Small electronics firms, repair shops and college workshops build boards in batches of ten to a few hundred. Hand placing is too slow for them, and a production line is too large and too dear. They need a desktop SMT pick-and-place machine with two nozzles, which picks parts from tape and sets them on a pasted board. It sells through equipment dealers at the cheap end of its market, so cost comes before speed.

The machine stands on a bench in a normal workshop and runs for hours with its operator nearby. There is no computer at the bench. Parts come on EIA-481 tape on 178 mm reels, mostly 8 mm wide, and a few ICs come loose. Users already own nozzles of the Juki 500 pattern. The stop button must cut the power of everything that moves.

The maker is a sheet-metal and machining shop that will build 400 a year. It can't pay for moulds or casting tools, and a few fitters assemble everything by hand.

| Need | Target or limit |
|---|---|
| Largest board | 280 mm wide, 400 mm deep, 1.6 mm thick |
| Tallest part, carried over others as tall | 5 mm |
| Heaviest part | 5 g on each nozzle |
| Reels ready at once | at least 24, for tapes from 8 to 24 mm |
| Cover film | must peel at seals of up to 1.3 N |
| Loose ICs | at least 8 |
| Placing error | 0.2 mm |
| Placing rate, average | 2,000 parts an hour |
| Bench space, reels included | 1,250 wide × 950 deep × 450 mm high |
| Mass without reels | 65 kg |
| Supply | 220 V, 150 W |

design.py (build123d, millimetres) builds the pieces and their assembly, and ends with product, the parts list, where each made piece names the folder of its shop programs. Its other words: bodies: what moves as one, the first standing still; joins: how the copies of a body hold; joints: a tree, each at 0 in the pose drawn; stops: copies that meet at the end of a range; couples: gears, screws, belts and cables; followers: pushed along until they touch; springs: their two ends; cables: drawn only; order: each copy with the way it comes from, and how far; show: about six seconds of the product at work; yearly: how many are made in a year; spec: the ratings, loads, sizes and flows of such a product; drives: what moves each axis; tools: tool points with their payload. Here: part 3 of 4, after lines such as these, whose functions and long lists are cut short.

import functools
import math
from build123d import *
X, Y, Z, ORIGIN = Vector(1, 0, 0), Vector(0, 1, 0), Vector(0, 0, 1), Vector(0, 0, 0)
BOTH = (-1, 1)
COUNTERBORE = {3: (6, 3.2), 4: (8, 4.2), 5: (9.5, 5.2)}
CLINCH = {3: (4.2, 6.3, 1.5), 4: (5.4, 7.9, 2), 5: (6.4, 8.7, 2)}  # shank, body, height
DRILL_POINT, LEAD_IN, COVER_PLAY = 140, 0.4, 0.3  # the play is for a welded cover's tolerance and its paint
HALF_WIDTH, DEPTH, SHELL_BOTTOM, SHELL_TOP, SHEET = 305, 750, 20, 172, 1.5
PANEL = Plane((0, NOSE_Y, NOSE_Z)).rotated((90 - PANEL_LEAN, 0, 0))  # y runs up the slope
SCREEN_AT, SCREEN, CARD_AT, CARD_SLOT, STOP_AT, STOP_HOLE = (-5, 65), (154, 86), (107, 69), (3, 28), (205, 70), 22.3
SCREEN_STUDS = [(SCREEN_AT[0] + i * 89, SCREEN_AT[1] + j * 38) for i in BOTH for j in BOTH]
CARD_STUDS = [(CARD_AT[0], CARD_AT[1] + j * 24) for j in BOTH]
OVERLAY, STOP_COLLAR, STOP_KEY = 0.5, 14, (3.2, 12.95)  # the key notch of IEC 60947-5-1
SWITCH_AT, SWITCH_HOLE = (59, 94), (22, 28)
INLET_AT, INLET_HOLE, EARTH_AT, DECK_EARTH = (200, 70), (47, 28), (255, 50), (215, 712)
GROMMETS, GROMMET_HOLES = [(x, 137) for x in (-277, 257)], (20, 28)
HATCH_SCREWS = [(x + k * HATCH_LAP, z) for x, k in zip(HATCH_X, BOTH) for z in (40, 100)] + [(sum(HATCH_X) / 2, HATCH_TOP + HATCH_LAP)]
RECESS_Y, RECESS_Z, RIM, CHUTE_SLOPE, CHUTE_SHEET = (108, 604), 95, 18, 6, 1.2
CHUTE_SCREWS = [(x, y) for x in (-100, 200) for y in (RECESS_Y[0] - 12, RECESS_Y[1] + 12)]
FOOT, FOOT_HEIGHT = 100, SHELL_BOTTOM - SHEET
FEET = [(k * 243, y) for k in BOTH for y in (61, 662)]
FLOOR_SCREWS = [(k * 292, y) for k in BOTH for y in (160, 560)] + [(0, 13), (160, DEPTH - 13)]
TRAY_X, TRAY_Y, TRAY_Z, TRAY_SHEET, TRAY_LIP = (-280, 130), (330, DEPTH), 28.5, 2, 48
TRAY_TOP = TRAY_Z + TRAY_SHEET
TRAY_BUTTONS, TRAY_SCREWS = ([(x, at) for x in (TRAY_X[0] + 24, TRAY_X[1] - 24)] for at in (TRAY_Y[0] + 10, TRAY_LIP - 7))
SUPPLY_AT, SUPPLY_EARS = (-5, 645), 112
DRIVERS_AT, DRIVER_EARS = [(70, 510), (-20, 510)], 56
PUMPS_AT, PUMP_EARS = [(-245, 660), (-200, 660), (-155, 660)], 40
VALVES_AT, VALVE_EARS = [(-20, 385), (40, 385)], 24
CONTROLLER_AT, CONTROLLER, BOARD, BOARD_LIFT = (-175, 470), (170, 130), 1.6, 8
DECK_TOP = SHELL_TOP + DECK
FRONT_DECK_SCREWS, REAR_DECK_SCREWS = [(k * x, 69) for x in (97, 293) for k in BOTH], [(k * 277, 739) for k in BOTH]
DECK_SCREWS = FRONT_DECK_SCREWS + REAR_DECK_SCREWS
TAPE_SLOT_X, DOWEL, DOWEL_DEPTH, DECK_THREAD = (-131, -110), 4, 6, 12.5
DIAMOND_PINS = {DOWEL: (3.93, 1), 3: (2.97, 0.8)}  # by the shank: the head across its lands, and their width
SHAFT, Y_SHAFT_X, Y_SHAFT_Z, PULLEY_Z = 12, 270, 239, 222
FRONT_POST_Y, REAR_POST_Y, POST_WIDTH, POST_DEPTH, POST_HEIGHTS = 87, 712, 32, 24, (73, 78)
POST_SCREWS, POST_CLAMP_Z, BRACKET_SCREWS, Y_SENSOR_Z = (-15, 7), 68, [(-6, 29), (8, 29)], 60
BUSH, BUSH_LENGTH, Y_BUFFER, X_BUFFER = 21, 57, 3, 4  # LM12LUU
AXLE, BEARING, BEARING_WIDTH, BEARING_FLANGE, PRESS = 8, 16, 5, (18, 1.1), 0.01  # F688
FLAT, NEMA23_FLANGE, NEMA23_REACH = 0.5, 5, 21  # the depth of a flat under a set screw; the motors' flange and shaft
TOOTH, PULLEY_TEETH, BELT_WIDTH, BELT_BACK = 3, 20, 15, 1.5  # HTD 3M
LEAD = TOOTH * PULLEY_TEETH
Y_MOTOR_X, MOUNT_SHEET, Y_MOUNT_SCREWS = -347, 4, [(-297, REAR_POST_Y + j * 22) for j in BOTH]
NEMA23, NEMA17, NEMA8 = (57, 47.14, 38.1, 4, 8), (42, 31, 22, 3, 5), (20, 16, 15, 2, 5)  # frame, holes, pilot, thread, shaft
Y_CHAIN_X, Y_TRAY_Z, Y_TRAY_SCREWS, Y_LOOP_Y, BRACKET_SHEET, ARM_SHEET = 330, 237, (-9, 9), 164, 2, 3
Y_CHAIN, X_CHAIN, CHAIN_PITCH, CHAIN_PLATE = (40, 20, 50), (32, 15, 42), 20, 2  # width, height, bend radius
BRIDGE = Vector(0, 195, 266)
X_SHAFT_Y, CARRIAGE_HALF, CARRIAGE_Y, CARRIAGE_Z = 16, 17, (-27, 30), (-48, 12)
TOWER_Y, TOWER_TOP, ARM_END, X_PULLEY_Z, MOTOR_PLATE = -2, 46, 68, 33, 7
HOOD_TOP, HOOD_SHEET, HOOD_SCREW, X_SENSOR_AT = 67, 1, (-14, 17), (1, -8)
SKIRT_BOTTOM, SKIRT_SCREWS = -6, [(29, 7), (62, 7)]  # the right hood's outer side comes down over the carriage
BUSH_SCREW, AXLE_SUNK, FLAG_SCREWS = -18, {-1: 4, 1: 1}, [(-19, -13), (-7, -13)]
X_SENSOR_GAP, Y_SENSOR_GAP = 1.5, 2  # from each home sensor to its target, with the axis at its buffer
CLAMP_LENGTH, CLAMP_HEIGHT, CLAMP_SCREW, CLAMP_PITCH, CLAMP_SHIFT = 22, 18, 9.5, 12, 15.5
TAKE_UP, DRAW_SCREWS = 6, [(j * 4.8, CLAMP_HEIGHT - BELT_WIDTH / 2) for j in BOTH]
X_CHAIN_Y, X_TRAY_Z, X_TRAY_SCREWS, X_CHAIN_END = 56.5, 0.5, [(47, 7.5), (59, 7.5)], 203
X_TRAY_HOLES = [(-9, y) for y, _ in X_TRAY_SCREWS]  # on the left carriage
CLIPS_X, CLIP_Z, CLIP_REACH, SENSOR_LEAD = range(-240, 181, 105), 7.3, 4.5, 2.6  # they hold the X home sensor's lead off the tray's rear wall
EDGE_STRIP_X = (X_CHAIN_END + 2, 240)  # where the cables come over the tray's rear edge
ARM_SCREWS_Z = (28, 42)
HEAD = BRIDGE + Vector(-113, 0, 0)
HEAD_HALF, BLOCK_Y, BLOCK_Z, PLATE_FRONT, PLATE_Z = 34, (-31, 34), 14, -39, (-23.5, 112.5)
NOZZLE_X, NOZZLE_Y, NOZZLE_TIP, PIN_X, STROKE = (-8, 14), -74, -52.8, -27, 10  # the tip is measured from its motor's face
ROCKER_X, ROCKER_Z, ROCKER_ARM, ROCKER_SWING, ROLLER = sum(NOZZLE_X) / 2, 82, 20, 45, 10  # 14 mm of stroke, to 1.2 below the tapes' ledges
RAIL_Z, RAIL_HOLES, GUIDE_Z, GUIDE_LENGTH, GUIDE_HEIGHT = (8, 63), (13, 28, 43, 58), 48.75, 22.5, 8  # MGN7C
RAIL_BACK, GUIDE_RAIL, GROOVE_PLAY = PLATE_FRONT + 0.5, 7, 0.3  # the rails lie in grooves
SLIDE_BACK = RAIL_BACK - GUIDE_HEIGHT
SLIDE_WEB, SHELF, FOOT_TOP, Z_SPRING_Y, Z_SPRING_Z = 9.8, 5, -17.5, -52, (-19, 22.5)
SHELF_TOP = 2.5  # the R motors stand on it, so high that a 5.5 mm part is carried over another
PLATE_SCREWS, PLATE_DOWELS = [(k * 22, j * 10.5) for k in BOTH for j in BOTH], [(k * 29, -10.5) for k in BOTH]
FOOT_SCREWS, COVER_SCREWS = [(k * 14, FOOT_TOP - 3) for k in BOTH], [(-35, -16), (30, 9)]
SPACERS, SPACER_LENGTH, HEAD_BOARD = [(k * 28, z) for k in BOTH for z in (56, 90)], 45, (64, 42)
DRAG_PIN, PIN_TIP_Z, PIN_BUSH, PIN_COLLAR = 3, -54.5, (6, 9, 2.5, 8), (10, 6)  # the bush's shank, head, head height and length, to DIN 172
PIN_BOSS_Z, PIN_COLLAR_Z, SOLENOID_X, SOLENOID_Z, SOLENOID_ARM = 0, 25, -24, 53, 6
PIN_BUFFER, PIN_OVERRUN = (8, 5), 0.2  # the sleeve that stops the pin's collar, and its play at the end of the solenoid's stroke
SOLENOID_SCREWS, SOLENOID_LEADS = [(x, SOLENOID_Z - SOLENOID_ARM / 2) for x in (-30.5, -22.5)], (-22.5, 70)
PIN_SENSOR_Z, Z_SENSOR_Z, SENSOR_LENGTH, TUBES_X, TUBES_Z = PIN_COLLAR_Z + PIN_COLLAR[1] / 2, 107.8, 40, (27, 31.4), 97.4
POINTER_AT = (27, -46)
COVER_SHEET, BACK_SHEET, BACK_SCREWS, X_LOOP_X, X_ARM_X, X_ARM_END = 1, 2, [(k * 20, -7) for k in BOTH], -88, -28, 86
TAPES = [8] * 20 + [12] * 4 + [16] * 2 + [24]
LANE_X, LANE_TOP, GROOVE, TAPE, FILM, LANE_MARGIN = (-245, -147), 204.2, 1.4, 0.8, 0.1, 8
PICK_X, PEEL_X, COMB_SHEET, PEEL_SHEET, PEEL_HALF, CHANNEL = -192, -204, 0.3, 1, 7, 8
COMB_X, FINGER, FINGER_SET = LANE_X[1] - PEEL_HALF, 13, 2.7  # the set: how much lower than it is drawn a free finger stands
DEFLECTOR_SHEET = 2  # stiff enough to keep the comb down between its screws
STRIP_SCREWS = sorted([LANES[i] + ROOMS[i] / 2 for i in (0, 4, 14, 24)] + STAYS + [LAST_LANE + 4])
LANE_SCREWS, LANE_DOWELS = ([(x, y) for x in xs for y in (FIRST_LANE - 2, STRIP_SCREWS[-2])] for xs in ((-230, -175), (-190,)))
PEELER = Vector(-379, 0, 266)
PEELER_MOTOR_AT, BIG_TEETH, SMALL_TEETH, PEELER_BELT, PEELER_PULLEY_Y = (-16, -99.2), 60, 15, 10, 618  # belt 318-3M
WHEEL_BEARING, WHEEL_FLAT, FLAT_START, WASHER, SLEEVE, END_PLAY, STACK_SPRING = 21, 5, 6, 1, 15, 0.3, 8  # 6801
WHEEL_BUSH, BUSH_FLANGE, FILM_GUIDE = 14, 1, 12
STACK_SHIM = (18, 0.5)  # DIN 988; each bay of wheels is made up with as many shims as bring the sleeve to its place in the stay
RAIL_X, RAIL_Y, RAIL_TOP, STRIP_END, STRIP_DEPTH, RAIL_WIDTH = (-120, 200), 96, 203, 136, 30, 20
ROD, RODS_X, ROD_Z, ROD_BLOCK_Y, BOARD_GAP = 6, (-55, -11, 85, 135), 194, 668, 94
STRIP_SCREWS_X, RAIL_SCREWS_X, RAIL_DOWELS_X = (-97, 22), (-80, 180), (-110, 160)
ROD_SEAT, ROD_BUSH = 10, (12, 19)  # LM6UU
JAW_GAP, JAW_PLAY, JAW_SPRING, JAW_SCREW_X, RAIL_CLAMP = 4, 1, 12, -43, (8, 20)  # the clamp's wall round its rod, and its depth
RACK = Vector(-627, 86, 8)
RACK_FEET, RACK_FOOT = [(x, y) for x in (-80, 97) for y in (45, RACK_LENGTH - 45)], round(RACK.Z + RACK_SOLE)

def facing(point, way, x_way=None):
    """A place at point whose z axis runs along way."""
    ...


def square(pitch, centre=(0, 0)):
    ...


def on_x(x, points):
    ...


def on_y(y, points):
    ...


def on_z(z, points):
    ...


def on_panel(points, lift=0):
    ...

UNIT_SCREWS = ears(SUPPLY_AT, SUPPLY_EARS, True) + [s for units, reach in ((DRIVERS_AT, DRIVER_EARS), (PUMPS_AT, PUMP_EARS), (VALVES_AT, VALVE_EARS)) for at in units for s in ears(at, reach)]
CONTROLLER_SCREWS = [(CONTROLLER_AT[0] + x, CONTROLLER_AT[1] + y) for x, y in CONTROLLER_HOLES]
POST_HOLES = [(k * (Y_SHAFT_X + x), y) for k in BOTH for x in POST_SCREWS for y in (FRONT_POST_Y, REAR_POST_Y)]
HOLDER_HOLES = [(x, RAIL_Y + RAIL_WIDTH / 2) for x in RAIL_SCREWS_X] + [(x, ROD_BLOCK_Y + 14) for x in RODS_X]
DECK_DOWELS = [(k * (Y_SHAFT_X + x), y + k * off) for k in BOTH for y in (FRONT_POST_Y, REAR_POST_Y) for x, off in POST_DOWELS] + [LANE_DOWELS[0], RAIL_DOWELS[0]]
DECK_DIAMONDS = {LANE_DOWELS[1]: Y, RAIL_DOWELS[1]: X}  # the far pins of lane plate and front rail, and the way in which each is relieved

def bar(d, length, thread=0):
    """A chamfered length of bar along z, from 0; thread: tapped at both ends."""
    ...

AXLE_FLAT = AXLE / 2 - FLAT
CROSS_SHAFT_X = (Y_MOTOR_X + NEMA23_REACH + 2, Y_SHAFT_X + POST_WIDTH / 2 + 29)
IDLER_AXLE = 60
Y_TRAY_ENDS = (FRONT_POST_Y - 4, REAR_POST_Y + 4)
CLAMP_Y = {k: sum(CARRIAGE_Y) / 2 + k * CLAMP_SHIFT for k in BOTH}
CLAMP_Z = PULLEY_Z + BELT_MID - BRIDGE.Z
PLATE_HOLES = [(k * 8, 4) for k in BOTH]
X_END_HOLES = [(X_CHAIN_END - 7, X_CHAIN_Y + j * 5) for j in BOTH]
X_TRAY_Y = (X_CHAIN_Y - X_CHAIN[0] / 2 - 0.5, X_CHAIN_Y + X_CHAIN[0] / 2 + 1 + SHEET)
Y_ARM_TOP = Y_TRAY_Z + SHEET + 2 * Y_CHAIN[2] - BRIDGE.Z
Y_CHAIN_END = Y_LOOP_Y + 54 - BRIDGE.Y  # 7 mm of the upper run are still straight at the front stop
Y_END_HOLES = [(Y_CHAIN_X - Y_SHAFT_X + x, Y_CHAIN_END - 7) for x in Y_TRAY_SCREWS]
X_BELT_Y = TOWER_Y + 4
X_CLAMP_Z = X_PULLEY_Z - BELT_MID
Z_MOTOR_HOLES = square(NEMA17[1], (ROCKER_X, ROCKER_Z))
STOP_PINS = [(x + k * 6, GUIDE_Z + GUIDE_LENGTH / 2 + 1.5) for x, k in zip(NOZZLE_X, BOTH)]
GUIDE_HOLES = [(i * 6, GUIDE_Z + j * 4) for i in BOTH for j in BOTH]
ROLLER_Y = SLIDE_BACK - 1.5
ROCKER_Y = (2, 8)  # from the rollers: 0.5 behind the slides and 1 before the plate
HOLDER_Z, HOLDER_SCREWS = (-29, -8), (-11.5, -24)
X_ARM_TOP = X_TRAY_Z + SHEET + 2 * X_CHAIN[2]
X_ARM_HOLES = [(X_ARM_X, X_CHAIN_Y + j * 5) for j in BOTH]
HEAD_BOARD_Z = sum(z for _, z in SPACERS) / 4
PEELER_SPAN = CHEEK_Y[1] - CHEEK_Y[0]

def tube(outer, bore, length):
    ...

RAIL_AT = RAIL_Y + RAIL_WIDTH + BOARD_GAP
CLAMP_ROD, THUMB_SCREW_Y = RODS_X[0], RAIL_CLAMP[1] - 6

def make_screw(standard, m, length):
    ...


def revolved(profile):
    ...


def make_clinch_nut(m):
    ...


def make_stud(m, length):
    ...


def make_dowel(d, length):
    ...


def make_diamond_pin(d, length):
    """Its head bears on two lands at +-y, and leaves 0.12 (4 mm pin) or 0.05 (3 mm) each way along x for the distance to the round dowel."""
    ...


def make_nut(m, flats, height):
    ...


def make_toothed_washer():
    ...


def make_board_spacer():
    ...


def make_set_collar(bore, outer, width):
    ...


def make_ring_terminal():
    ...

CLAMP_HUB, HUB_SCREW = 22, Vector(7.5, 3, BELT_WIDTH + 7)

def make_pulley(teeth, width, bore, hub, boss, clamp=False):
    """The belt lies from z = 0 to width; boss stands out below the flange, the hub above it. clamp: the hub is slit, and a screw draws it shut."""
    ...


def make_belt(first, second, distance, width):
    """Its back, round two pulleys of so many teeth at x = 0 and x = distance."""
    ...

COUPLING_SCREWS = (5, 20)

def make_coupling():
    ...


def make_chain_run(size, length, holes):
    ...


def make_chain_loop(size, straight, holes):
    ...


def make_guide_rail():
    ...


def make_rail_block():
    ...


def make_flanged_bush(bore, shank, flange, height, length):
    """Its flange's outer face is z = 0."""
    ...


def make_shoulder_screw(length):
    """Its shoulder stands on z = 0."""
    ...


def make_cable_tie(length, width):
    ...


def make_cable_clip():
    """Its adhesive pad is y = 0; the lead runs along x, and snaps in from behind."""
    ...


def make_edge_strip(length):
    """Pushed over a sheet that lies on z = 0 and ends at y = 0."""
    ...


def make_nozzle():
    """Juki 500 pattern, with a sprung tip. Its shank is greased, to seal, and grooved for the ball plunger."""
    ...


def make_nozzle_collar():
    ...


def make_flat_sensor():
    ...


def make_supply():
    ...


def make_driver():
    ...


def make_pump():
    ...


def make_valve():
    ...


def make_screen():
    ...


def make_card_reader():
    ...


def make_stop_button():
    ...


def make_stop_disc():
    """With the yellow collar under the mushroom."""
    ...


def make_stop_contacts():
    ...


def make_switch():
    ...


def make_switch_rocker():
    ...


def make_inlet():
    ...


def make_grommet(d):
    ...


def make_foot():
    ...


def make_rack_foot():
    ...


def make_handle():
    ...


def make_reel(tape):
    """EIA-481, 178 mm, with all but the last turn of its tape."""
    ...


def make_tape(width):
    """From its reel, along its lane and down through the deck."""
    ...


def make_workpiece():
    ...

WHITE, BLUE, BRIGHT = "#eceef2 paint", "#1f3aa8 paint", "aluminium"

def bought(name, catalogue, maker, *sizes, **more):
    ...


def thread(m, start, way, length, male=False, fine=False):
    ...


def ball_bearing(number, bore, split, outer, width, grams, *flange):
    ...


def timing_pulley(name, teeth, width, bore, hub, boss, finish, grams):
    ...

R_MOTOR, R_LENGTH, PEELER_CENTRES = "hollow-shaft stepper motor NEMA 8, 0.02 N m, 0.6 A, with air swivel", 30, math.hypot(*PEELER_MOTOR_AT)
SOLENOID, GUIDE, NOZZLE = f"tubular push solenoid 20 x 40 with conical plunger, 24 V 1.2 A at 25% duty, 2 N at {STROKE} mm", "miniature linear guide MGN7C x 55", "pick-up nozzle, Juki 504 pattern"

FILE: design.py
bought("Pin bush", "headed drill bush DIN 172 A 3 x 8, hardened", make_flanged_bush, DRAG_PIN + 0.03, *PIN_BUSH, material="steel", finish="blackened steel")
PIN_BUFFER_LENGTH = PIN_COLLAR_Z - PIN_BOSS_Z - PIN_BUSH[2] - STROKE - PIN_OVERRUN
bought("Pin buffer", f"polyurethane tube {PIN_BUFFER[0]} x {PIN_BUFFER[1]}, 95 Shore A, cut to {PIN_BUFFER_LENGTH:g}", tube, *PIN_BUFFER, PIN_BUFFER_LENGTH, material="TPE", finish="black rubber")
bought("Guide rail", GUIDE, make_guide_rail, material="steel", finish="steel", grams=12)
bought("Guide block", GUIDE, make_rail_block, material="steel", finish="steel", grams=10, threads=[thread(2, at, Y, 2.7) for at in on_y(-GUIDE_HEIGHT, GUIDE_HOLES)])
bought("Nozzle", NOZZLE, make_nozzle, material="steel", finish="steel", grams=4)
bought("Nozzle collar", NOZZLE, make_nozzle_collar, material="PA6", finish="#1f9a6a plastic", grams=1)
bought("Heavy nozzle", "pick-up nozzle, Juki 500 pattern, 3 mm bore", revolved,  # shank down, as it stands in the deck
       [(3, 0), (7, 0), (7.98, 0.5), (7.98, 3.1), (7.1, 3.7), (7.1, 4.3), (7.98, 4.9), (7.98, 15), (15.5, 15), (15.5, 17), (11, 18), (9.5, 22), (5, 22), (5, 32.8), (3, 32.8)],
       material="steel", finish="steel", grams=6)
ball_bearing("F688", AXLE, 10.6, BEARING, BEARING_WIDTH, 4.2, *BEARING_FLANGE)
for shaft_name, d, length in (("Y shaft", SHAFT, REAR_POST_Y - FRONT_POST_Y + POST_DEPTH), ("X shaft", SHAFT, 2 * (Y_SHAFT_X + CARRIAGE_HALF - 1)),
                              ("Holder rod", ROD, ROD_BLOCK_Y - RAIL_Y - RAIL_WIDTH + ROD_SEAT + 7)):
    bought(shaft_name, f"linear shaft {d} g6 x {length}, induction-hardened to 60 HRC, ground and chromed", bar, d, length, material="steel", finish="chrome", grams=round(0.00617 * d**2 * length))
ball_bearing(623, 3, 5.2, ROLLER, 4, 1.6)
ball_bearing(6801, SHAFT, 15, WHEEL_BEARING, 5, 6)
bought("Ball bushing", "linear ball bushing LM12LUU", tube, BUSH, SHAFT + 0.04, BUSH_LENGTH, material="steel", finish="blackened steel", grams=80)
for buffer_name, d, bore, t in (("Y buffer", 28, BUSH + 1, Y_BUFFER), ("X buffer", 26, SHAFT + 1, X_BUFFER)):  # a Y buffer lies on its carriage only, round the bushing
    bought(buffer_name, f"rubber buffer ring {d} x {bore} x {t}", tube, d, bore, t, material="rubber", finish="black rubber")
bought("Rod bush", "linear ball bushing LM6UU", tube, ROD_BUSH[0] - 0.04, ROD + 0.04, ROD_BUSH[1], material="steel", finish="blackened steel", grams=8)
bought("Wheel bush", "flanged dry-running polymer bush 12 x 14 x 7", make_flanged_bush, SHAFT + 0.06, WHEEL_BUSH + 0.03, 20, BUSH_FLANGE, 7, material="acetal (POM)", finish="#3a3a3c plastic")
bought("Stack shim", f"shim ring DIN 988 {SHAFT} x {STACK_SHIM[0]} x {STACK_SHIM[1]}", tube, STACK_SHIM[0], SHAFT + 0.1, STACK_SHIM[1], material="steel", finish="steel")
bought("Film guide", f"PTFE tube {FILM_GUIDE} x 10, cut to {PEELER_SPAN - 1}", tube, FILM_GUIDE, 10.1, PEELER_SPAN - 1, material="PTFE", finish="white plastic", grams=38)
timing_pulley("Pulley", PULLEY_TEETH, BELT_WIDTH, AXLE, 16, 2, "brass", 14)
bought("Clamp pulley", f"timing pulley HTD 3M, {PULLEY_TEETH} teeth, {BELT_WIDTH} wide, bore {AXLE}, with clamping hub", make_pulley, PULLEY_TEETH, BELT_WIDTH, AXLE, CLAMP_HUB, 2, True,
       material="aluminium", finish="brass", grams=19, threads=[thread(3, (HUB_SCREW.X, -0.5, HUB_SCREW.Z), -Y, 7.5)])
timing_pulley("Peeler pinion", SMALL_TEETH, PEELER_BELT, NEMA17[4], 13, 0, BRIGHT, 7)
timing_pulley("Peeler pulley", BIG_TEETH, PEELER_BELT, SHAFT, 26, 0, BRIGHT, 90)
for belt_name, centres in (("Y belt", REAR_POST_Y - FRONT_POST_Y), ("X belt", 2 * Y_SHAFT_X)):
    bought(belt_name, f"timing belt HTD 3M, {BELT_WIDTH} wide, cut to {2 * centres + LEAD - TAKE_UP}", make_belt, PULLEY_TEETH, PULLEY_TEETH, centres, BELT_WIDTH, material="rubber", finish="black rubber")
bought("Peeler belt", f"timing belt HTD 318-3M, {PEELER_BELT} wide", make_belt, BIG_TEETH, SMALL_TEETH, PEELER_CENTRES, PEELER_BELT, material="rubber", finish="black rubber")
bought("Coupling", "jaw coupling 19 x 25, bores 8 and 8", make_coupling, material="aluminium", finish="#d8452c paint", grams=16, threads=[thread(3, (9.5, 0, z), -X, 5.5) for z in COUPLING_SCREWS])
X_LOOP, X_RUN_TAIL = HEAD.X + X_LOOP_X, 28
for chain_name, size, run, straight, holes, grams in (("Y chain", Y_CHAIN, Y_TRAY_ENDS[1] + 7 - Y_LOOP_Y, Y_CHAIN_END + BRIDGE.Y - Y_LOOP_Y, Y_TRAY_SCREWS, 320),
                                                      ("X chain", X_CHAIN, X_CHAIN_END - X_LOOP + X_RUN_TAIL, X_ARM_X + 7 - X_LOOP_X, (-5, 5), 130)):
    catalogue = f"cable chain {size[0]} x {size[1]} outside, R{size[2]}, with end brackets"
    bought(chain_name + " run", catalogue, make_chain_run, size, run, holes, material="PA6", finish="#2b2b2d plastic", grams=0.75 * grams)
    bought(chain_name + " loop", catalogue, make_chain_loop, size, straight, holes, material="PA6", finish="#2b2b2d plastic", grams=0.25 * grams)
bought("Barrel sensor", f"inductive proximity sensor M5 x 0.5, {SENSOR_LENGTH} long, 24 V, NPN, range 2.5", make_stud, 5, SENSOR_LENGTH, material="stainless steel", finish="stainless steel", grams=6, threads=[thread(5, ORIGIN, Z, SENSOR_LENGTH, True, fine=True)])
bought("Pointer", "laser pointer module 24 V, 1 mW, M6 neck", revolved, [(0, -10), (5, -10), (5, -11), (13, -11), (14, -10.5), (14, 0), (6, 0), (6, 5.5), (0, 5.5)],
       material="aluminium", finish=BRIGHT, grams=5, threads=[thread(6, ORIGIN, Z, 5.5, True)])
bought("Flat sensor", "flat inductive proximity sensor, 24 V, NPN, range 4", make_flat_sensor, material="ABS", finish="black plastic", grams=6)
bought("Supply", "enclosed power supply, 230 V to 24 V 200 W", make_supply, material="aluminium", finish=BRIGHT, grams=660)
bought("Driver", "stepper driver DM542, 24 V 4.2 A", make_driver, material="aluminium", finish="black paint", grams=280)
bought("Pump", "diaphragm pump 24 V 5 W, -70 kPa, on rubber mounts", make_pump, material="PA6", finish="white plastic", grams=150)
bought("Valve", "3/2 solenoid valve 24 V 2 W with filter and vacuum switch", make_valve, material="aluminium", finish=BRIGHT, grams=70)
bought("Screen", "7 inch serial touchscreen, 24 V 4 W", make_screen, material="glass", finish="#bfe0f2 plastic", grams=340)
bought("Card reader", "panel SD card socket", make_card_reader, material="ABS", finish="black plastic", grams=15)
STOP, SWITCH = "emergency stop button 22 mm, twist release, 2 NC, 10 A", "rocker switch KCD4, 2 poles, 250 V 16 A"

bought("Stop button", STOP, make_stop_button, material="PC", finish="#d81f30 plastic", grams=30)
bought("Stop disc", STOP, make_stop_disc, material="PC", finish="#f4e420 plastic", grams=9)
bought("Stop contacts", STOP, make_stop_contacts, material="PA6", finish="black plastic", grams=35)
bought("Switch", SWITCH, make_switch, material="PA6", finish="black plastic", grams=12)
bought("Switch rocker", SWITCH, make_switch_rocker, material="PC", finish="#d81f20 plastic", grams=2)
bought("Inlet", "mains inlet IEC C14 with filter and 3.15 A fuse", make_inlet, material="PA6", finish="black plastic", grams=60)
for d in GROMMET_HOLES:
    bought(f"Grommet {d}", f"rubber strain-relief grommet {d} x {d - 8}", make_grommet, d, material="rubber", finish="black rubber")
bought("Ring terminal", "crimp ring terminal M4, 1.5 mm2", make_ring_terminal, material="copper", finish="tin")
bought("Keyhole standoff", "self-clinching keyhole standoff 5.4 x 10", revolved, [(0, 0), (5.4, 0), (5.4, 10), (3.1, 10), (3.1, 12.2), (5.4, 12.2), (4.4, 13.6), (0, 13.6)], material="stainless steel", finish="stainless steel")
bought("Foot", "rubber machine pad 100 x 100", make_foot, material="rubber", finish="black rubber")
bought("Rack foot", f"rubber foot 29 x {RACK_FOOT}", make_rack_foot, material="rubber", finish="black rubber")
bought("Handle", "snap-in recessed handle 94 x 36", make_handle, material="ABS", finish="#b4b6b4 plastic")
bought("Board spacer", "hexagon spacer M3 x 45", make_board_spacer, material="brass", finish="brass", threads=[thread(3, ORIGIN, -Z, 6, True), thread(3, Z * SPACER_LENGTH, -Z, 7)])
bought("Thumb screw", "flat knurled thumb screw M4 x 7", revolved, [(0, -7), (3.2, -7), (4, -6.5), (4, 0), (16, 0), (16, 2.5), (0, 2.5)], material="stainless steel", finish="stainless steel", threads=[thread(4, ORIGIN, -Z, 7, True)])
bought("Ball plunger", "ball plunger M3 x 5, 4 N", revolved, [(0, -5), (0.5, -5), (1.4, -4.5), (2.4, -4.5), (3, -4.1), (3, 0), (0, 0)], material="stainless steel", finish="stainless steel", threads=[thread(3, ORIGIN, -Z, 4.5, True)])
bought("Toothed washer", "toothed lock washer DIN 6798 A 4.3", make_toothed_washer, material="steel", finish="zinc steel")
for collar_name, bore, d, t in (("Set collar", SHAFT, 22, 6), ("Pin collar", DRAG_PIN, *PIN_COLLAR)):
    bought(collar_name, f"set collar {bore} x {d} x {t}", make_set_collar, bore, d, t, material="steel", finish="zinc steel", threads=[thread(3, (d / 2, 0, t / 2), -X, (d - bore) / 2)])
JAW_SHOULDER = JAW_GAP + RAIL_CLAMP[1] + JAW_PLAY
bought("Shoulder screw", f"socket shoulder screw 4 x {JAW_SHOULDER}, M3", make_shoulder_screw, JAW_SHOULDER, material="stainless steel", finish="stainless steel", threads=[thread(3, ORIGIN, -Z, 7, True)])
bought("Cable tie", "cable tie 3.6 x 150", make_cable_tie, 38, 8, material="PA6", finish="black plastic")
bought("Cable clip", f"self-adhesive cable clip 16 x 7, for {SENSOR_LEAD} mm", make_cable_clip, material="PA6", finish="black plastic")
EDGE_STRIP = EDGE_STRIP_X[1] - EDGE_STRIP_X[0]
bought("Edge strip", f"adhesive-lined edge protection strip for {SHEET} mm sheet, cut to {EDGE_STRIP}", make_edge_strip, EDGE_STRIP, material="PVC", finish="black plastic")
bought("End washer", "washer 5.3 x 15", tube, 15, 5.3, 1.2, material="steel", finish="zinc steel")
for m in CLINCH:
    bought(f"Clinch nut M{m}", f"CLINCH M{m}", make_clinch_nut, m)
bought("Standoff", "STANDOFF M3x10", tube, CLINCH[3][0], 3, 10)
bought("Stud M3", "STUD M3x10", make_stud, 3, 10)
bought("Earth stud", "STUD M4x12", make_stud, 4, 12)
bought("Nut M3", "ISO4032 M3", make_nut, 3, 5.5, 2.4)
bought("Nut M4", "ISO4032 M4", make_nut, 4, 7, 3.2)
bought("Washer M3", "ISO7089 M3", tube, 7, 3.2, 0.5)
bought("Washer M5", "ISO7089 M5", tube, 10, 5.3, 1)
bought("Lock nut", "ISO4035 M5x0.5", make_nut, 5, 8, 2.5)
bought("Stop pin", "ISO2338 3x12", make_dowel, 3, 12)
bought("Roller pin", "ISO2338 4x14", make_dowel, 4, 14)
bought("Wide roller pin", "ISO2338 4x22", make_dowel, 4, 22)
bought("Head dowel", "ISO2338 3x12", make_dowel, 3, 2 * DOWEL_DEPTH)
bought("Deck dowel", "ISO2338 4x12", make_dowel, DOWEL, 2 * DOWEL_DEPTH)
for pin_name, d in (("Deck diamond pin", DOWEL), ("Head diamond pin", 3)):
    bought(pin_name, f"diamond locating pin {d} m6 x {2 * DOWEL_DEPTH}, head {DIAMOND_PINS[d][0]}, hardened", make_diamond_pin, d, 2 * DOWEL_DEPTH, material="steel", finish="steel")
for w in sorted(set(TAPES)):
    bought(f"Reel {w}", f"component reel 178 x {w}", make_reel, w, material="PS", finish="#f1efe6 plastic", grams=20 + 3 * w, prop=True)
    bought(f"Tape {w}", f"carrier tape {w} mm", make_tape, w, material="card", finish="#f6f5f0 plastic", prop=True, flexible=True)
bought("Workpiece", "pasted circuit board 103 x 98", make_workpiece, material="FR4", finish="#4cba7a plastic", prop=True)

# ---------------------------------------------------------------- where they go, in the order of assembly
# Screws under three diameters long stretch too little to keep their preload, and are bought with a polyamide locking patch.
# Set screws, and the longer screws on the bridge and the head, go in with medium threadlocker.

PLACES, BODIES, JOINS, STEPS = {}, {"frame": []}, [], [[]]
HERE, AT_BRIDGE, AT_HEAD, AT_PEELER, AT_RACK = Location(), Pos(BRIDGE), Pos(HEAD), Pos(PEELER), Pos(RACK)


def copies(name, places, body):
    names = []
    for place in places if isinstance(places, list) else [places]:
        PLACES.setdefault(name, []).append(place)
        names.append(f"{name}-{len(PLACES[name])}")
    BODIES.setdefault(body, []).extend(names)
    return names


def step(names, way, travel):
    """way: a side, a list of moves from the place outward, or how it is put in place."""
    if isinstance(way, str):
        STEPS[-1].append({"put": names, "in_place": way})
    elif isinstance(way, list):
        STEPS[-1].append({"put": names, "path": [[round(v, 6) for v in move] for move in way]})
    else:
        STEPS[-1].append({"put": names, "from": [round(v, 6) for v in way], "travel": travel})


def join(how, first, *others):
    JOINS.extend([first, other, how] for other in others)


def put(name, places, way=Z, travel=40, body="frame", **joins):
    """One step: copies of a piece come from the side way. joins: press="Post-1" and the like."""
    names = copies(name, places, body)
    step(names, way, travel)
    for how, others in joins.items():
        for copy in names:
            join(how, copy, *([others] if isinstance(others, str) else others))
    return names if isinstance(places, list) else names[0]


def together(way, travel, *parts):
    """One step for the parts of a bought unit: (piece, place, body) each."""
    names = [copies(*part)[0] for part in parts]
    step(names, way, travel)
    return names


def begin():
    STEPS.append([])


def end(name, way, travel):
    """Closes a group that was built aside, and brings it in."""
    steps = STEPS.pop()
    STEPS[-1].append({"group": name, "steps": steps})
    step(["@" + name], way, travel)


CAP, BUTTON, SUNK, SET = "ISO4762", "ISO7380", "ISO10642", "ISO4026"
SCREW_NAMES = {CAP: "Cap screw", BUTTON: "Button screw", SUNK: "Countersunk screw", SET: "Set screw"}


def screws(standard, m, length, points, way, body="frame", frame=HERE, then=None, finish="stainless steel"):
    """way: the side on which their heads lie; then: the move that takes them clear of what stands round them."""
    name = f"{SCREW_NAMES[standard]} M{m}x{length}"
    patch = " with thread lock patch DIN 267-28" if standard != SET and length < 3 * m else ""
    bought(name, f"{standard} M{m}x{length}{patch}", make_screw, standard, m, length, finish=finish)
    places = [frame * facing(p, way) for p in points]
    out = Plane(places[0]).z_dir
    return put(name, places, [out * (length + 6), then] if then else out, length + 2, body)


def clinch(m, points, way, sheet, then=None, body="frame", frame=HERE):
    put(f"Clinch nut M{m}", [frame * facing(p, way) for p in points], [way * 4, then] if then else way, 4, body, press=sheet)


def with_nuts(name, place, way, travel, points, body="frame"):
    """A sheet piece with M3 nuts pressed into its underside."""
    begin()
    clinch(3, points, -Z, put(name, place, body=body), body=body, frame=place)
    end(name.lower(), way, travel)


def belt_ends(place, way, body):
    """The clamp, and the tensioner on its draw screws."""
    far, w = CLAMP_LENGTH + TAKE_UP, CLAMP_LENGTH / 2
    put("Belt clamp", place, way, 30, body)
    screws(CAP, 3, 20, [(k * CLAMP_PITCH / 2, CLAMP_SCREW, CLAMP_HEIGHT - 3.2) for k in BOTH], Z, body, place)
    put("Belt tensioner", place * Pos(far, 0, 0), way, 30, body)
    put("Nut M3", [place * facing(p, -X, Z) for p in on_x(far - w, DRAW_SCREWS)], Plane(place).z_dir, 20, body)
    screws(CAP, 3, 35, on_x(far + w, DRAW_SCREWS), X, body, place)


def bearing(number, place, way, housing, body, turning):
    """An outer ring is only a light press in its seat, and goes in with retaining compound as well"""
    inner, outer = together(way, 12, (f"Inner ring {number}", place, turning), (f"Outer ring {number}", place, body))
    if housing:
        join("press", outer, housing)
    return inner


def motor(name, place, way, body, turning, travel=45):
    return together(way, travel, (name + " stator", place, body), (name + " rotor", place, turning))


def pulley(place, body, name="Pulley", width=BELT_WIDTH, grip=AXLE_FLAT, way=1):
    """grip: where its set screw meets the shaft."""
    put(name, place, Plane(place).z_dir * way, 32, body)
    screws(SET, 3, 4, [(grip + 4, 0, width + 5.5)], X, body, place)


def idler(place, body, head):
    """The axle, and the washer and screw on its near end."""
    put("Idler axle", place, -Plane(place).z_dir, IDLER_AXLE + 4, body)
    put("Washer M5", place * Pos(0, 0, -1), -Plane(place).z_dir, 8, body)
    screws(head, 5, 8, [(0, 0, -1)], -Z, body, place)


def couple_shafts(place, body):
    screws(SET, 3, 5, [(AXLE_FLAT + 5, 0, z) for z in COUPLING_SCREWS], X, body, place)


def sided(k):
    """Turns what is drawn for the right side to the left one."""
    return Rot(0, 0, 90 - 90 * k)


def on_stud(height, way=None):
    return facing((EARTH_AT[0], DEPTH - SHEET - height, EARTH_AT[1]), -Y, way)


EARTH_LUGS = [on_stud(0.5, Z - X), on_stud(4.5, -X), on_stud(5.3, Z)]  # from the inlet, under a nut of its own; to the supply; to the deck
DECK_LUG = facing((*DECK_EARTH, SHELL_TOP - 0.5), -Z, X)


def build_shell():
    walls = []
    for name, way, k in (("Front panel", -Y, 0), ("Left wall", -X, -1), ("Right wall", X, 1), ("Rear wall", Y, 0)):
        walls.append(put(name, HERE, way, 60, weld=walls[:1] if k else walls[1:]))
    front, left, right, rear = walls
    for sheet, top, bottom, inward in ((front, FRONT_DECK_SCREWS, FLOOR_SCREWS[4:5], Y), (left, [], FLOOR_SCREWS[:2], X), (right, [], FLOOR_SCREWS[2:4], -X), (rear, REAR_DECK_SCREWS, FLOOR_SCREWS[5:], -Y)):
        if top:
            clinch(4, on_z(SHELL_TOP - SHEET, top), -Z, sheet, inward * 40 if sheet != front else None)
        clinch(4, on_z(SHELL_BOTTOM + SHEET, bottom), Z, sheet, inward * 40)
    out, face, back = PANEL.z_dir, PANEL.location * Pos(*STOP_AT, OVERLAY), PANEL.location * Pos(0, 0, -SHEET)
    put("Stud M3", [facing(p, -out) for p in on_panel(SCREEN_STUDS + CARD_STUDS)], out, 14, press=front)
    put("Earth stud", facing(on_y(DEPTH, [EARTH_AT])[0], -Y), Y, 16, press=rear)
    lugs = [("Ring terminal", lug) for lug in EARTH_LUGS]
    for name, place in (("Toothed washer", on_stud(0)), lugs[0], ("Nut M4", on_stud(1.3)), *lugs[1:], ("Nut M4", on_stud(6.1))):
        put(name, place, [Y * -40, Z * -80])
    clinch(4, on_y(DEPTH - SHEET, HATCH_SCREWS), -Y, rear, X * 40 - Y * 40)
    put("Overlay", PANEL.location, out, 20, glue=front)
    put("Screen", back, -out, 14)
    put("Card reader", back, -out, 14)
    put("Nut M3", [facing(p, -out) for p in on_panel(SCREEN_STUDS + CARD_STUDS, -SHEET - 2)], -out, 10)
    button, _ = together(out, 20, ("Stop button", face, "frame"), ("Stop disc", face, "frame"))
    put("Stop contacts", face, -out, 14)
    place = facing((HALF_WIDTH, *SWITCH_AT), X, Y)
    join("snap", together(X, 30, ("Switch", place, "frame"), ("Switch rocker", place, "frame"))[0], right)
    put("Inlet", facing(on_y(DEPTH, [INLET_AT])[0], Y, X), Y, 46, snap=rear)
    for d, at in zip(GROMMET_HOLES, on_y(DEPTH, GROMMETS)):
        put(f"Grommet {d}", facing(at, Y), Y, 10, snap=rear)
    begin()
    floor = put("Bottom cover", HERE)
    clinch(5, on_z(SHELL_BOTTOM, FEET), Z, floor)
    put("Keyhole standoff", [Pos(*p, FOOT_HEIGHT) for p in TRAY_BUTTONS], -Z, 16, press=floor)
    put("Foot", [Pos(*p, 0) for p in FEET], -Z, 20)
    screws(BUTTON, 5, 10, on_z(FOOT_HEIGHT - 6, FEET), -Z)
    end("floor", -Z, 70)
    screws(BUTTON, 4, 6, on_z(FOOT_HEIGHT, FLOOR_SCREWS), -Z)
    begin()
    tray = put("Electrics tray", HERE)
    put("Standoff", [Pos(*p, TRAY_Z) for p in CONTROLLER_SCREWS], -Z, 14, press=tray)
    clinch(3, on_z(TRAY_Z, UNIT_SCREWS), -Z, tray)
    clinch(4, on_y(DEPTH - TRAY_SHEET, TRAY_SCREWS), -Y, tray)
    for name, points in (("Supply", [SUPPLY_AT]), ("Driver", DRIVERS_AT), ("Pump", PUMPS_AT), ("Valve", VALVES_AT)):
        put(name, [Pos(*p, TRAY_TOP) for p in points], Z, 50)
    screws(BUTTON, 3, 6, on_z(TRAY_TOP + 2, UNIT_SCREWS), Z)
    put("Controller board", Pos(*CONTROLLER_AT, TRAY_TOP + BOARD_LIFT), Z, 50)
    screws(BUTTON, 3, 6, on_z(TRAY_TOP + BOARD_LIFT + BOARD, CONTROLLER_SCREWS), Z)
    end("electrics", Y, DEPTH - TRAY_Y[0] + 10)


POSTS = {}


def post_place(k, y):
    return Pos(k * Y_SHAFT_X, y, DECK_TOP) * sided(k)


def build_holder():
    begin()
    put("Front rail", Pos(0, RAIL_Y, 0))
    put("Holder rod", [facing((x, RAIL_Y + RAIL_WIDTH - ROD_SEAT, ROD_Z), Y) for x in RODS_X], Y, 20)
    screws(SET, 4, 6, [(x, RAIL_Y + RAIL_WIDTH - ROD_SEAT / 2, ROD_Z - ROD / 2 - 6) for x in RODS_X], -Z)
    begin()
    back = RAIL_AT + RAIL_WIDTH
    slider = put("Sliding rail", Pos(0, RAIL_AT, 0), body="rail")
    put("Rod bush", [facing((x, RAIL_AT - 1, ROD_Z), Y) for x in RODS_X], -Y, 22, "rail", glue=slider)
    put("Jaw spring", facing((CLAMP_ROD, back, ROD_Z), Y), Y, 20, "rail clamp")
    put("Rail clamp", Pos(0, back + JAW_GAP, 0), Y, 20, "rail clamp")
    put("Shoulder screw", facing((JAW_SCREW_X, back, ROD_Z), Y), Y, 35, "rail")
    end("rail", Y, 500)
    put("Thumb screw", facing((CLAMP_ROD - ROD / 2 - 7, back + JAW_GAP + THUMB_SCREW_Y, ROD_Z), -X), -X, 10, "rail clamp")
    put("Rod block", [Pos(x, ROD_BLOCK_Y, 0) for x in RODS_X], Y, 20)
    end("board holder", Z, 30)


def build_deck():
    begin()
    deck = put("Deck", HERE)
    put("Deck dowel", [Pos(*p, DECK_TOP - DOWEL_DEPTH) for p in DECK_DOWELS], Z, 10, press=deck)
    put("Deck diamond pin", [facing((*p, DECK_TOP - DOWEL_DEPTH), Z, way) for p, way in DECK_DIAMONDS.items()], Z, 10, press=deck)
    for name, y in (("Front post", FRONT_POST_Y), ("Rear post", REAR_POST_Y)):
        for k in BOTH:
            POSTS[k, y] = put(name, post_place(k, y))
            turning = "cross shaft" if y == REAR_POST_Y else f"y idler {(k + 3) // 2}"
            for j in BOTH:
                bearing("F688", facing((k * Y_SHAFT_X + j * POST_WIDTH / 2, y, PULLEY_Z), X * -j), X * j, POSTS[k, y], "frame", turning)
    put("Lane plate", HERE)
    put("Finger comb", Pos(COMB_X, 0, LANE_TOP))
    for name, place, x, top, length in (("Peel bar", Pos(PEEL_X, 0, LANE_TOP), PEEL_X, PEEL_SHEET, 6), ("Tape deflector", HERE, COMB_X, COMB_SHEET + DEFLECTOR_SHEET, 8)):
        put(name, place)
        screws(BUTTON, 3, length, [(x, y, LANE_TOP + top) for y in STRIP_SCREWS], Z)
    build_holder()
    screws(CAP, 5, 16, on_z(SHELL_TOP + COUNTERBORE[5][1], POST_HOLES + HOLDER_HOLES + LANE_SCREWS), -Z)
    put("Toothed washer", DECK_LUG * Pos(0, 0, -0.5), -Z, 10)
    put("Ring terminal", DECK_LUG, -Z, 10)
    screws(BUTTON, 4, 8, [(0, 0, 0.8)], Z, frame=DECK_LUG)
    begin()
    put("Chute rim", HERE, X, weld=put("Chute", HERE))
    end("chute", -Z, 40)
    screws(BUTTON, 4, 8, on_z(SHELL_TOP - CHUTE_SHEET, CHUTE_SCREWS), -Z)
    end("deck", Z, 120)
    screws(SUNK, 4, 16, on_z(DECK_TOP, DECK_SCREWS), Z)
    put("Pocket strip", Pos(0, RAIL_Y, 0))
    screws(CAP, 4, 35, [(x, RAIL_Y - STRIP_DEPTH + 4.2, ROD_Z) for x in STRIP_SCREWS_X], -Y)


PIN_SENSOR_Y, Z_SENSOR_Y = NOZZLE_Y + PIN_COLLAR[0] / 2 + 0.5, ROLLER_Y + ROCKER_Y[1] + 0.5  # each is set 0.5 from its target


def build_head():
    at, h = AT_HEAD, "head"
    plate = put("Head plate", at, body=h)
    put("Stop pin", [at * facing(p, -Y) for p in on_y(BLOCK_Y[0] - 2, STOP_PINS)], -Y, 14, h, press=plate)
    motor("Z motor", at * facing((ROCKER_X, BLOCK_Y[0], ROCKER_Z), -Y, -Z), Y, h, "rocker", 25)
    screws(CAP, 3, 8, on_y(PLATE_FRONT + 3.2, Z_MOTOR_HOLES), -Y, h, at)
    begin()
    core = put("Head block", at, body=h)
    for name, p in zip(("Head dowel", "Head diamond pin"), on_y(BLOCK_Y[0] + DOWEL_DEPTH, PLATE_DOWELS)):
        put(name, at * facing(p, -Y, X), -Y, 10, h, press=core)
    put("Ball bushing", [at * facing((-BUSH_LENGTH / 2, j * X_SHAFT_Y, 0), X) for j in BOTH], X, 70, h)
    screws(SET, 3, 4, [(BUSH_SCREW, j * X_SHAFT_Y, BUSH / 2 + 4) for j in BOTH], Z, h, at)
    screws(SUNK, 4, 8, [(-HEAD_HALF, *X_SENSOR_AT)], -X, h, at, finish="zinc steel")
    belt_ends(at * facing((CLAMP_SHIFT, X_BELT_Y - 3, X_CLAMP_Z), Y, -X), Z, h)
    end("head block", Y, 60)
    screws(CAP, 3, 10, on_y(PLATE_FRONT + 3.2, PLATE_SCREWS), -Y, h, at)
    axis = at * Pos(ROCKER_X, ROLLER_Y, ROCKER_Z)
    put("Rocker", axis, -Y, 20, "rocker")
    screws(SET, 3, 5, [(0, sum(ROCKER_Y) / 2, FLAT - NEMA17[4] / 2 - 5)], -Z, "rocker", axis)
    for i, k in enumerate(BOTH, 1):
        bearing(623, axis * facing((k * ROCKER_ARM, 0, 0), -Y), -Y, None, f"roller {i}", "rocker")
    screws(CAP, 3, 10, [(k * ROCKER_ARM, -4, 0) for k in BOTH], -Y, "rocker", axis)
    for i, x in enumerate(NOZZLE_X, 1):
        slide, place = f"slide {i}", at * Pos(x, RAIL_BACK, 0)
        _, guide = together(-Y, 20, ("Guide rail", place, h), ("Guide block", place, slide))
        for holes in (RAIL_HOLES[:2], RAIL_HOLES[2:]):
            screws(CAP, 2, 8, [(x, RAIL_BACK - 2.5, z) for z in holes], -Y, h, at)
        STEPS[-1][-1]["aside"] = {guide: [0, 0, -GUIDE_LENGTH]}
        put("Z slide", at * Pos(x, 0, 0), -Y, 30, slide)
        screws(CAP, 2, 12, on_y(SLIDE_BACK - SLIDE_WEB, GUIDE_HOLES), -Y, slide, at * Pos(x, 0, 0))
        axis = at * Pos(x, NOZZLE_Y, SHELF_TOP)
        down = axis * Rot(180, 0, 0)
        together(Z, 20, ("R motor stator", down, slide), ("R motor rotor", down, f"nozzle {i}"), ("Air swivel", axis * Pos(0, 0, R_LENGTH), slide))
        screws(CAP, 2, 8, on_z(-SHELF, square(NEMA8[1])), -Z, slide, axis)
        put("Z spring", at * Pos(x, Z_SPRING_Y, Z_SPRING_Z[0]), -Z, 40, h)
    put("Barrel sensor", at * facing((PIN_X, PIN_SENSOR_Y, PIN_SENSOR_Z), Y), -Y, 45, h)
    put("Lock nut", at * facing((PIN_X, PLATE_FRONT, PIN_SENSOR_Z), -Y), -Y, 55, h)
    begin()
    foot, axis = put("Head foot", at, body=h), at * Pos(PIN_X, NOZZLE_Y, 0)
    _, upper = [put("Pin bush", axis * facing(Z * z + way * PIN_BUSH[2], -way), way, 10, h, press=foot) for z, way in ((PLATE_Z[0], -Z), (PIN_BOSS_Z, Z))]
    put("Pin buffer", axis * Pos(0, 0, PIN_BOSS_Z + PIN_BUSH[2]), Z, 10, h, glue=upper)
    put("Pointer", at * Pos(*POINTER_AT, PLATE_Z[0]), -Z, 10, h)
    end("head foot", -Z, 60)
    screws(BUTTON, 3, 12, on_y(BLOCK_Y[0], FOOT_SCREWS), Y, h, at)
    put("Drag pin", axis, -Z, 70, "drag pin")
    put("Pin spring", axis * Pos(0, 0, PIN_BOSS_Z + PIN_BUSH[2]), Z, 32, h)
    collar = axis * facing(Z * PIN_COLLAR_Z, Z, -Y)
    put("Pin collar", collar, Z, 10, "drag pin")
    screws(SET, 3, 3, [(DRAG_PIN / 2 + 3, 0, PIN_COLLAR[1] / 2)], X, "drag pin", collar)
    begin()
    put("Solenoid arm", at, body=h)
    place = at * Pos(SOLENOID_X, NOZZLE_Y, SOLENOID_Z)
    together(Z, 30, ("Solenoid", place, h), ("Plunger", place, "pin"))
    end("solenoid", -X, 30)
    screws(BUTTON, 3, 16, on_y(BLOCK_Y[0], SOLENOID_SCREWS), Y, h, at)
    put("Barrel sensor", at * facing((ROCKER_X, Z_SENSOR_Y, Z_SENSOR_Z), Y), Y, 45, h)
    put("Lock nut", at * facing((ROCKER_X, BLOCK_Y[0], Z_SENSOR_Z), Y, X), Y, 45, h)
    for i, x in enumerate(NOZZLE_X, 1):
        axis, body = at * Pos(x, NOZZLE_Y, SHELF_TOP), f"nozzle {i}"
        put("Nozzle holder", axis, -Z, 12, body)
        screws(SET, 3, 4, [(0, -NEMA8[4] / 2 - 4, HOLDER_SCREWS[0])], -Y, body, axis)
        together(-Z, 14, ("Nozzle", axis, body), ("Nozzle collar", axis, body))
        put("Ball plunger", axis * facing((0, -8.55, HOLDER_SCREWS[1]), -Y), -Y, 6, body)
    put("Board spacer", [at * facing(p, Y) for p in on_y(BLOCK_Y[0], SPACERS)], Y, 10, h)
    y = BLOCK_Y[0] + SPACER_LENGTH
    put("Head board", at * facing((0, y, HEAD_BOARD_Z), Y, -X), Y, 30, h)
    screws(BUTTON, 3, 6, on_y(y + BOARD, SPACERS), Y, h, at)
    with_nuts("Head back", at, Y, 30, on_z(X_ARM_TOP - BACK_SHEET, X_ARM_HOLES), h)
    screws(BUTTON, 3, 6, on_y(BLOCK_Y[1] + BACK_SHEET, BACK_SCREWS), Y, h, at)


def close_up():
    """Head cover and hatch go on last, and come off first."""
    at, h = AT_HEAD, "head"
    begin()
    cover = put("Head cover", at, body=h)
    for k in BOTH:
        put("Head cover side", at * Pos(k * (HEAD_HALF + COVER_PLAY + COVER_SHEET / 2) - COVER_SHEET / 2, 0, 0), X * k, 20, h, weld=cover)
    end("head cover", Z, 150)
    for k in BOTH:
        screws(BUTTON, 3, 6, on_x(k * (HEAD_HALF + COVER_PLAY + COVER_SHEET), COVER_SCREWS), X * k, h, at)
    put("Hatch", HERE, Y, 20)
    screws(BUTTON, 4, 6, on_y(DEPTH + SHEET, HATCH_SCREWS + TRAY_SCREWS), Y)


def build_bridge():
    b = "bridge"
    begin()
    build_head()
    put("X shaft", [AT_BRIDGE * facing((1 - Y_SHAFT_X - CARRIAGE_HALF, j * X_SHAFT_Y, 0), X) for j in BOTH], -X, 480, b)
    for k, name, turning in ((-1, "Left carriage", "x idler"), (1, "Right carriage", "jack shaft")):
        at, (y0, y1) = AT_BRIDGE * Pos(k * Y_SHAFT_X, 0, 0), CARRIAGE_Y
        begin()
        body = put(name, at, body=b)
        put("Ball bushing", at * facing((0, y0, Y_SHAFT_Z - BRIDGE.Z), Y), -Y, 64, b)
        screws(SET, 4, 5, [(-k * (BUSH / 2 + 5), BUSH_SCREW, Y_SHAFT_Z - BRIDGE.Z)], X * -k, b, at)
        for axis, place, way in (("Y", (0, y0, Y_SHAFT_Z - BRIDGE.Z), -Y), ("Y", (0, y1, Y_SHAFT_Z - BRIDGE.Z), Y), ("X", (-k * CARRIAGE_HALF, -X_SHAFT_Y, 0), X * -k)):
            put(axis + " buffer", at * facing(place, way), way, 10, b, glue=body)
        for y, way in ((y0 + AXLE_SUNK[k], Y), (TOWER_Y, -Y)):
            bearing("F688", at * facing((0, y, X_PULLEY_Z), way), -way, body, b, turning)
        place = at * facing((0, y0 + AXLE_SUNK[k], X_PULLEY_Z), Y, Z)
        if k < 0:
            idler(place, turning, BUTTON)
        else:
            put("Jack shaft", place, -Y, 90, turning)
        pulley(at * facing((0, X_BELT_Y, X_PULLEY_Z), Y, Z), turning)
        belt_ends(at * facing((k * CARRIAGE_HALF, CLAMP_Y[k], CLAMP_Z), X * k, Y * -k), X * k, b)
        if k < 0:
            put("Barrel sensor", at * facing((CARRIAGE_HALF + X_BUFFER - X_SENSOR_GAP, *X_SENSOR_AT), -X), X, 45, b)
            put("Lock nut", at * facing((-CARRIAGE_HALF, *X_SENSOR_AT), -X), -X, 30, b)
        else:
            put("Home flag", at, X, 20, b)
            screws(BUTTON, 3, 6, on_x(CARRIAGE_HALF + SHEET, FLAG_SCREWS), X, b, at)
            place = at * facing((0, ARM_END - 25, X_PULLEY_Z), Y, Z)
            put("Coupling", place, Y, 30, turning)
            put("X motor plate", at, Y, 20, b)
            screws(CAP, 4, 10, on_y(ARM_END + MOTOR_PLATE - 4.2, PLATE_HOLES), Y, b, at)
            motor("X motor", at * facing((0, ARM_END + MOTOR_PLATE, X_PULLEY_Z), -Y, Z), Y, b, turning, 25)
            screws(CAP, 4, 12, on_y(ARM_END + MOTOR_PLATE + NEMA23_FLANGE, square(NEMA23[1], (0, X_PULLEY_Z))), Y, b, at)
            couple_shafts(place, turning)
        end(name.lower(), X * k, 45)
        screws(SET, 4, 5, [(k * 8, X_SHAFT_Y, SHAFT / 2 + 5)], Z, b, at)
        screws(SET, 4, 5, [(k * 8, y0, 0)], -Y, b, at)
    put("X belt", AT_BRIDGE * facing((Y_SHAFT_X, X_BELT_Y, X_PULLEY_Z), Y, -X), "threaded", body=b)
    with_nuts("X chain tray", AT_BRIDGE, [Z * 66, Y * 120], 0, on_z(X_TRAY_Z, X_END_HOLES), b)
    screws(BUTTON, 3, 6, on_x(Y_SHAFT_X - CARRIAGE_HALF - SHEET, X_TRAY_SCREWS), -X, b, AT_BRIDGE)
    screws(BUTTON, 3, 6, on_z(X_TRAY_Z + SHEET, X_TRAY_HOLES), Z, b, AT_BRIDGE * Pos(-Y_SHAFT_X, 0, 0))
    put("Edge strip", AT_BRIDGE * Pos(EDGE_STRIP_X[0], ARM_END - 1, X_TRAY_Z), Y, 10, b, glue="X chain tray-1")
    put("Cable clip", [AT_BRIDGE * Pos(x, X_TRAY_Y[1], CLIP_Z) for x in CLIPS_X], Y, 10, b, glue="X chain tray-1")
    for k, side in zip(BOTH, ("Left", "Right")):
        at = AT_BRIDGE * Pos(k * Y_SHAFT_X, 0, 0)
        begin()
        top = put(f"{side} hood top", at, body=b)
        right = CARRIAGE_HALF + HOOD_SHEET * (k > 0)
        for j, part in ((-k, "inner"), (k, "outer")):
            put(f"{side} hood {part}", at * Pos(right - HOOD_SHEET if j > 0 else -CARRIAGE_HALF, 0, 0), X * j, 20, b, weld=top)
        end(side.lower() + " hood", Z, 80)
        screws(BUTTON, 3, 6, on_x(-CARRIAGE_HALF, [HOOD_SCREW]), -X, b, at)
        screws(BUTTON, 3, 5, on_x(right, SKIRT_SCREWS if k > 0 else [HOOD_SCREW]), X, b, at)
    at = AT_BRIDGE * Pos(Y_SHAFT_X, 0, 0)
    put("Y chain arm", at, X, 20, b)
    screws(BUTTON, 3, 8, [(NEMA23[0] / 2 + 1 + ARM_SHEET, ARM_END + MOTOR_PLATE / 2, z) for z in ARM_SCREWS_Z], X, b, at)
    end("bridge", Z, 120)

def build_y_drive():
    shafts = put("Y shaft", [facing((k * Y_SHAFT_X, FRONT_POST_Y - POST_DEPTH / 2, Y_SHAFT_Z), Y) for k in BOTH], -Y, 660)
    for (k, y), copy in POSTS.items():
        screws(CAP, 3, 20, [(3.2 - POST_WIDTH / 2, j * 7, POST_CLAMP_Z) for j in BOTH], -X, frame=post_place(k, y), then=Z * 150)
        join("clamp", copy, shafts[k > 0])
    cross = put("Cross shaft", facing((CROSS_SHAFT_X[1], REAR_POST_Y, PULLEY_Z), -X, Z), X, 660, "cross shaft")
    belt_x = Y_SHAFT_X + POST_WIDTH / 2 + 4
    for i, k in enumerate(BOTH, 1):
        front, rear = (facing((k * belt_x, y, PULLEY_Z), X * k, Z) for y in (FRONT_POST_Y, REAR_POST_Y))
        idler(facing((k * (Y_SHAFT_X - POST_WIDTH / 2), FRONT_POST_Y, PULLEY_Z), X * k, Z), f"y idler {i}", CAP)
        pulley(front, f"y idler {i}")
        if k < 0:
            pulley(rear, "cross shaft")
        else:
            put("Clamp pulley", rear, X, 34, "cross shaft", clamp=cross)
            screws(CAP, 3, 10, [HUB_SCREW], Y, "cross shaft", rear)
        put("Y belt", facing((k * belt_x, FRONT_POST_Y, PULLEY_Z), X * k, Y), "threaded")
    place = facing((Y_MOTOR_X + 7, REAR_POST_Y, PULLEY_Z), X, Z)
    put("Coupling", place, -X, 20, "cross shaft")
    put("Y motor mount", HERE, [-X * 20, Y * 80])
    screws(BUTTON, 4, 12, on_z(DECK_TOP + MOUNT_SHEET, Y_MOUNT_SCREWS), Z)
    motor("Y motor", facing((Y_MOTOR_X, REAR_POST_Y, PULLEY_Z), X, Z), -X, "frame", "cross shaft", 25)
    screws(CAP, 4, 10, on_x(Y_MOTOR_X - NEMA23_FLANGE, square(NEMA23[1], (REAR_POST_Y, PULLEY_Z))), -X)
    couple_shafts(place, "cross shaft")
    place = facing((Y_SHAFT_X + POST_WIDTH / 2, FRONT_POST_Y, DECK_TOP + Y_SENSOR_Z), X, Y)
    put("Flat sensor", place, Z, 20)
    screws(BUTTON, 3, 12, [(k * 7, 0, 8) for k in BOTH], Z, frame=place)
    for k, name, y in ((-1, "Front tray bracket", FRONT_POST_Y), (1, "Rear tray bracket", REAR_POST_Y)):
        at = Pos(Y_SHAFT_X, y + k * POST_DEPTH / 2, DECK_TOP)
        with_nuts(name, at, Y * k, 30, [(Y_CHAIN_X - Y_SHAFT_X + x, -k * 8, Y_TRAY_Z - DECK_TOP - BRACKET_SHEET) for x in Y_TRAY_SCREWS])
        screws(BUTTON, 4, 8, on_y(BRACKET_SHEET * k, BRACKET_SCREWS), Y * k, frame=at)
    at = Pos(Y_CHAIN_X, 0, Y_TRAY_Z)
    put("Y chain tray", at, Z, 30)
    screws(BUTTON, 3, 5, [(x, Y_TRAY_ENDS[0], SHEET) for x in Y_TRAY_SCREWS], Z, frame=at)
    place = at * Pos(0, Y_LOOP_Y, SHEET + Y_CHAIN[1] / 2 + Y_CHAIN[2]) * Rot(0, 0, 90)
    together("threaded", 0, ("Y chain run", place, "frame"), ("Y chain loop", place, "bridge"))
    screws(BUTTON, 3, 8, [(x, Y_TRAY_ENDS[1], SHEET + CHAIN_PLATE) for x in Y_TRAY_SCREWS], Z, frame=at)
    screws(BUTTON, 3, 5, on_z(Y_ARM_TOP + CHAIN_PLATE, Y_END_HOLES), Z, "bridge", AT_BRIDGE * Pos(Y_SHAFT_X, 0, 0))
    place = AT_BRIDGE * Pos(X_LOOP, X_CHAIN_Y, X_TRAY_Z + SHEET + X_CHAIN[1] / 2 + X_CHAIN[2])
    together("threaded", 0, ("X chain run", Pos(-X_RUN_TAIL, 0, 0) * place, "bridge"), ("X chain loop", place, "head"))
    screws(BUTTON, 3, 5, on_z(X_TRAY_Z + SHEET + CHAIN_PLATE, X_END_HOLES), Z, "bridge", AT_BRIDGE)
    screws(BUTTON, 3, 6, on_z(X_ARM_TOP + CHAIN_PLATE, X_ARM_HOLES), Z, "head", AT_HEAD)
    put("Cable tie", AT_BRIDGE * facing((317, 109.5, 39), Z, X - Y), "tied", body="bridge")


NIPS = []  # washer, bush, wheel and roller of each lane
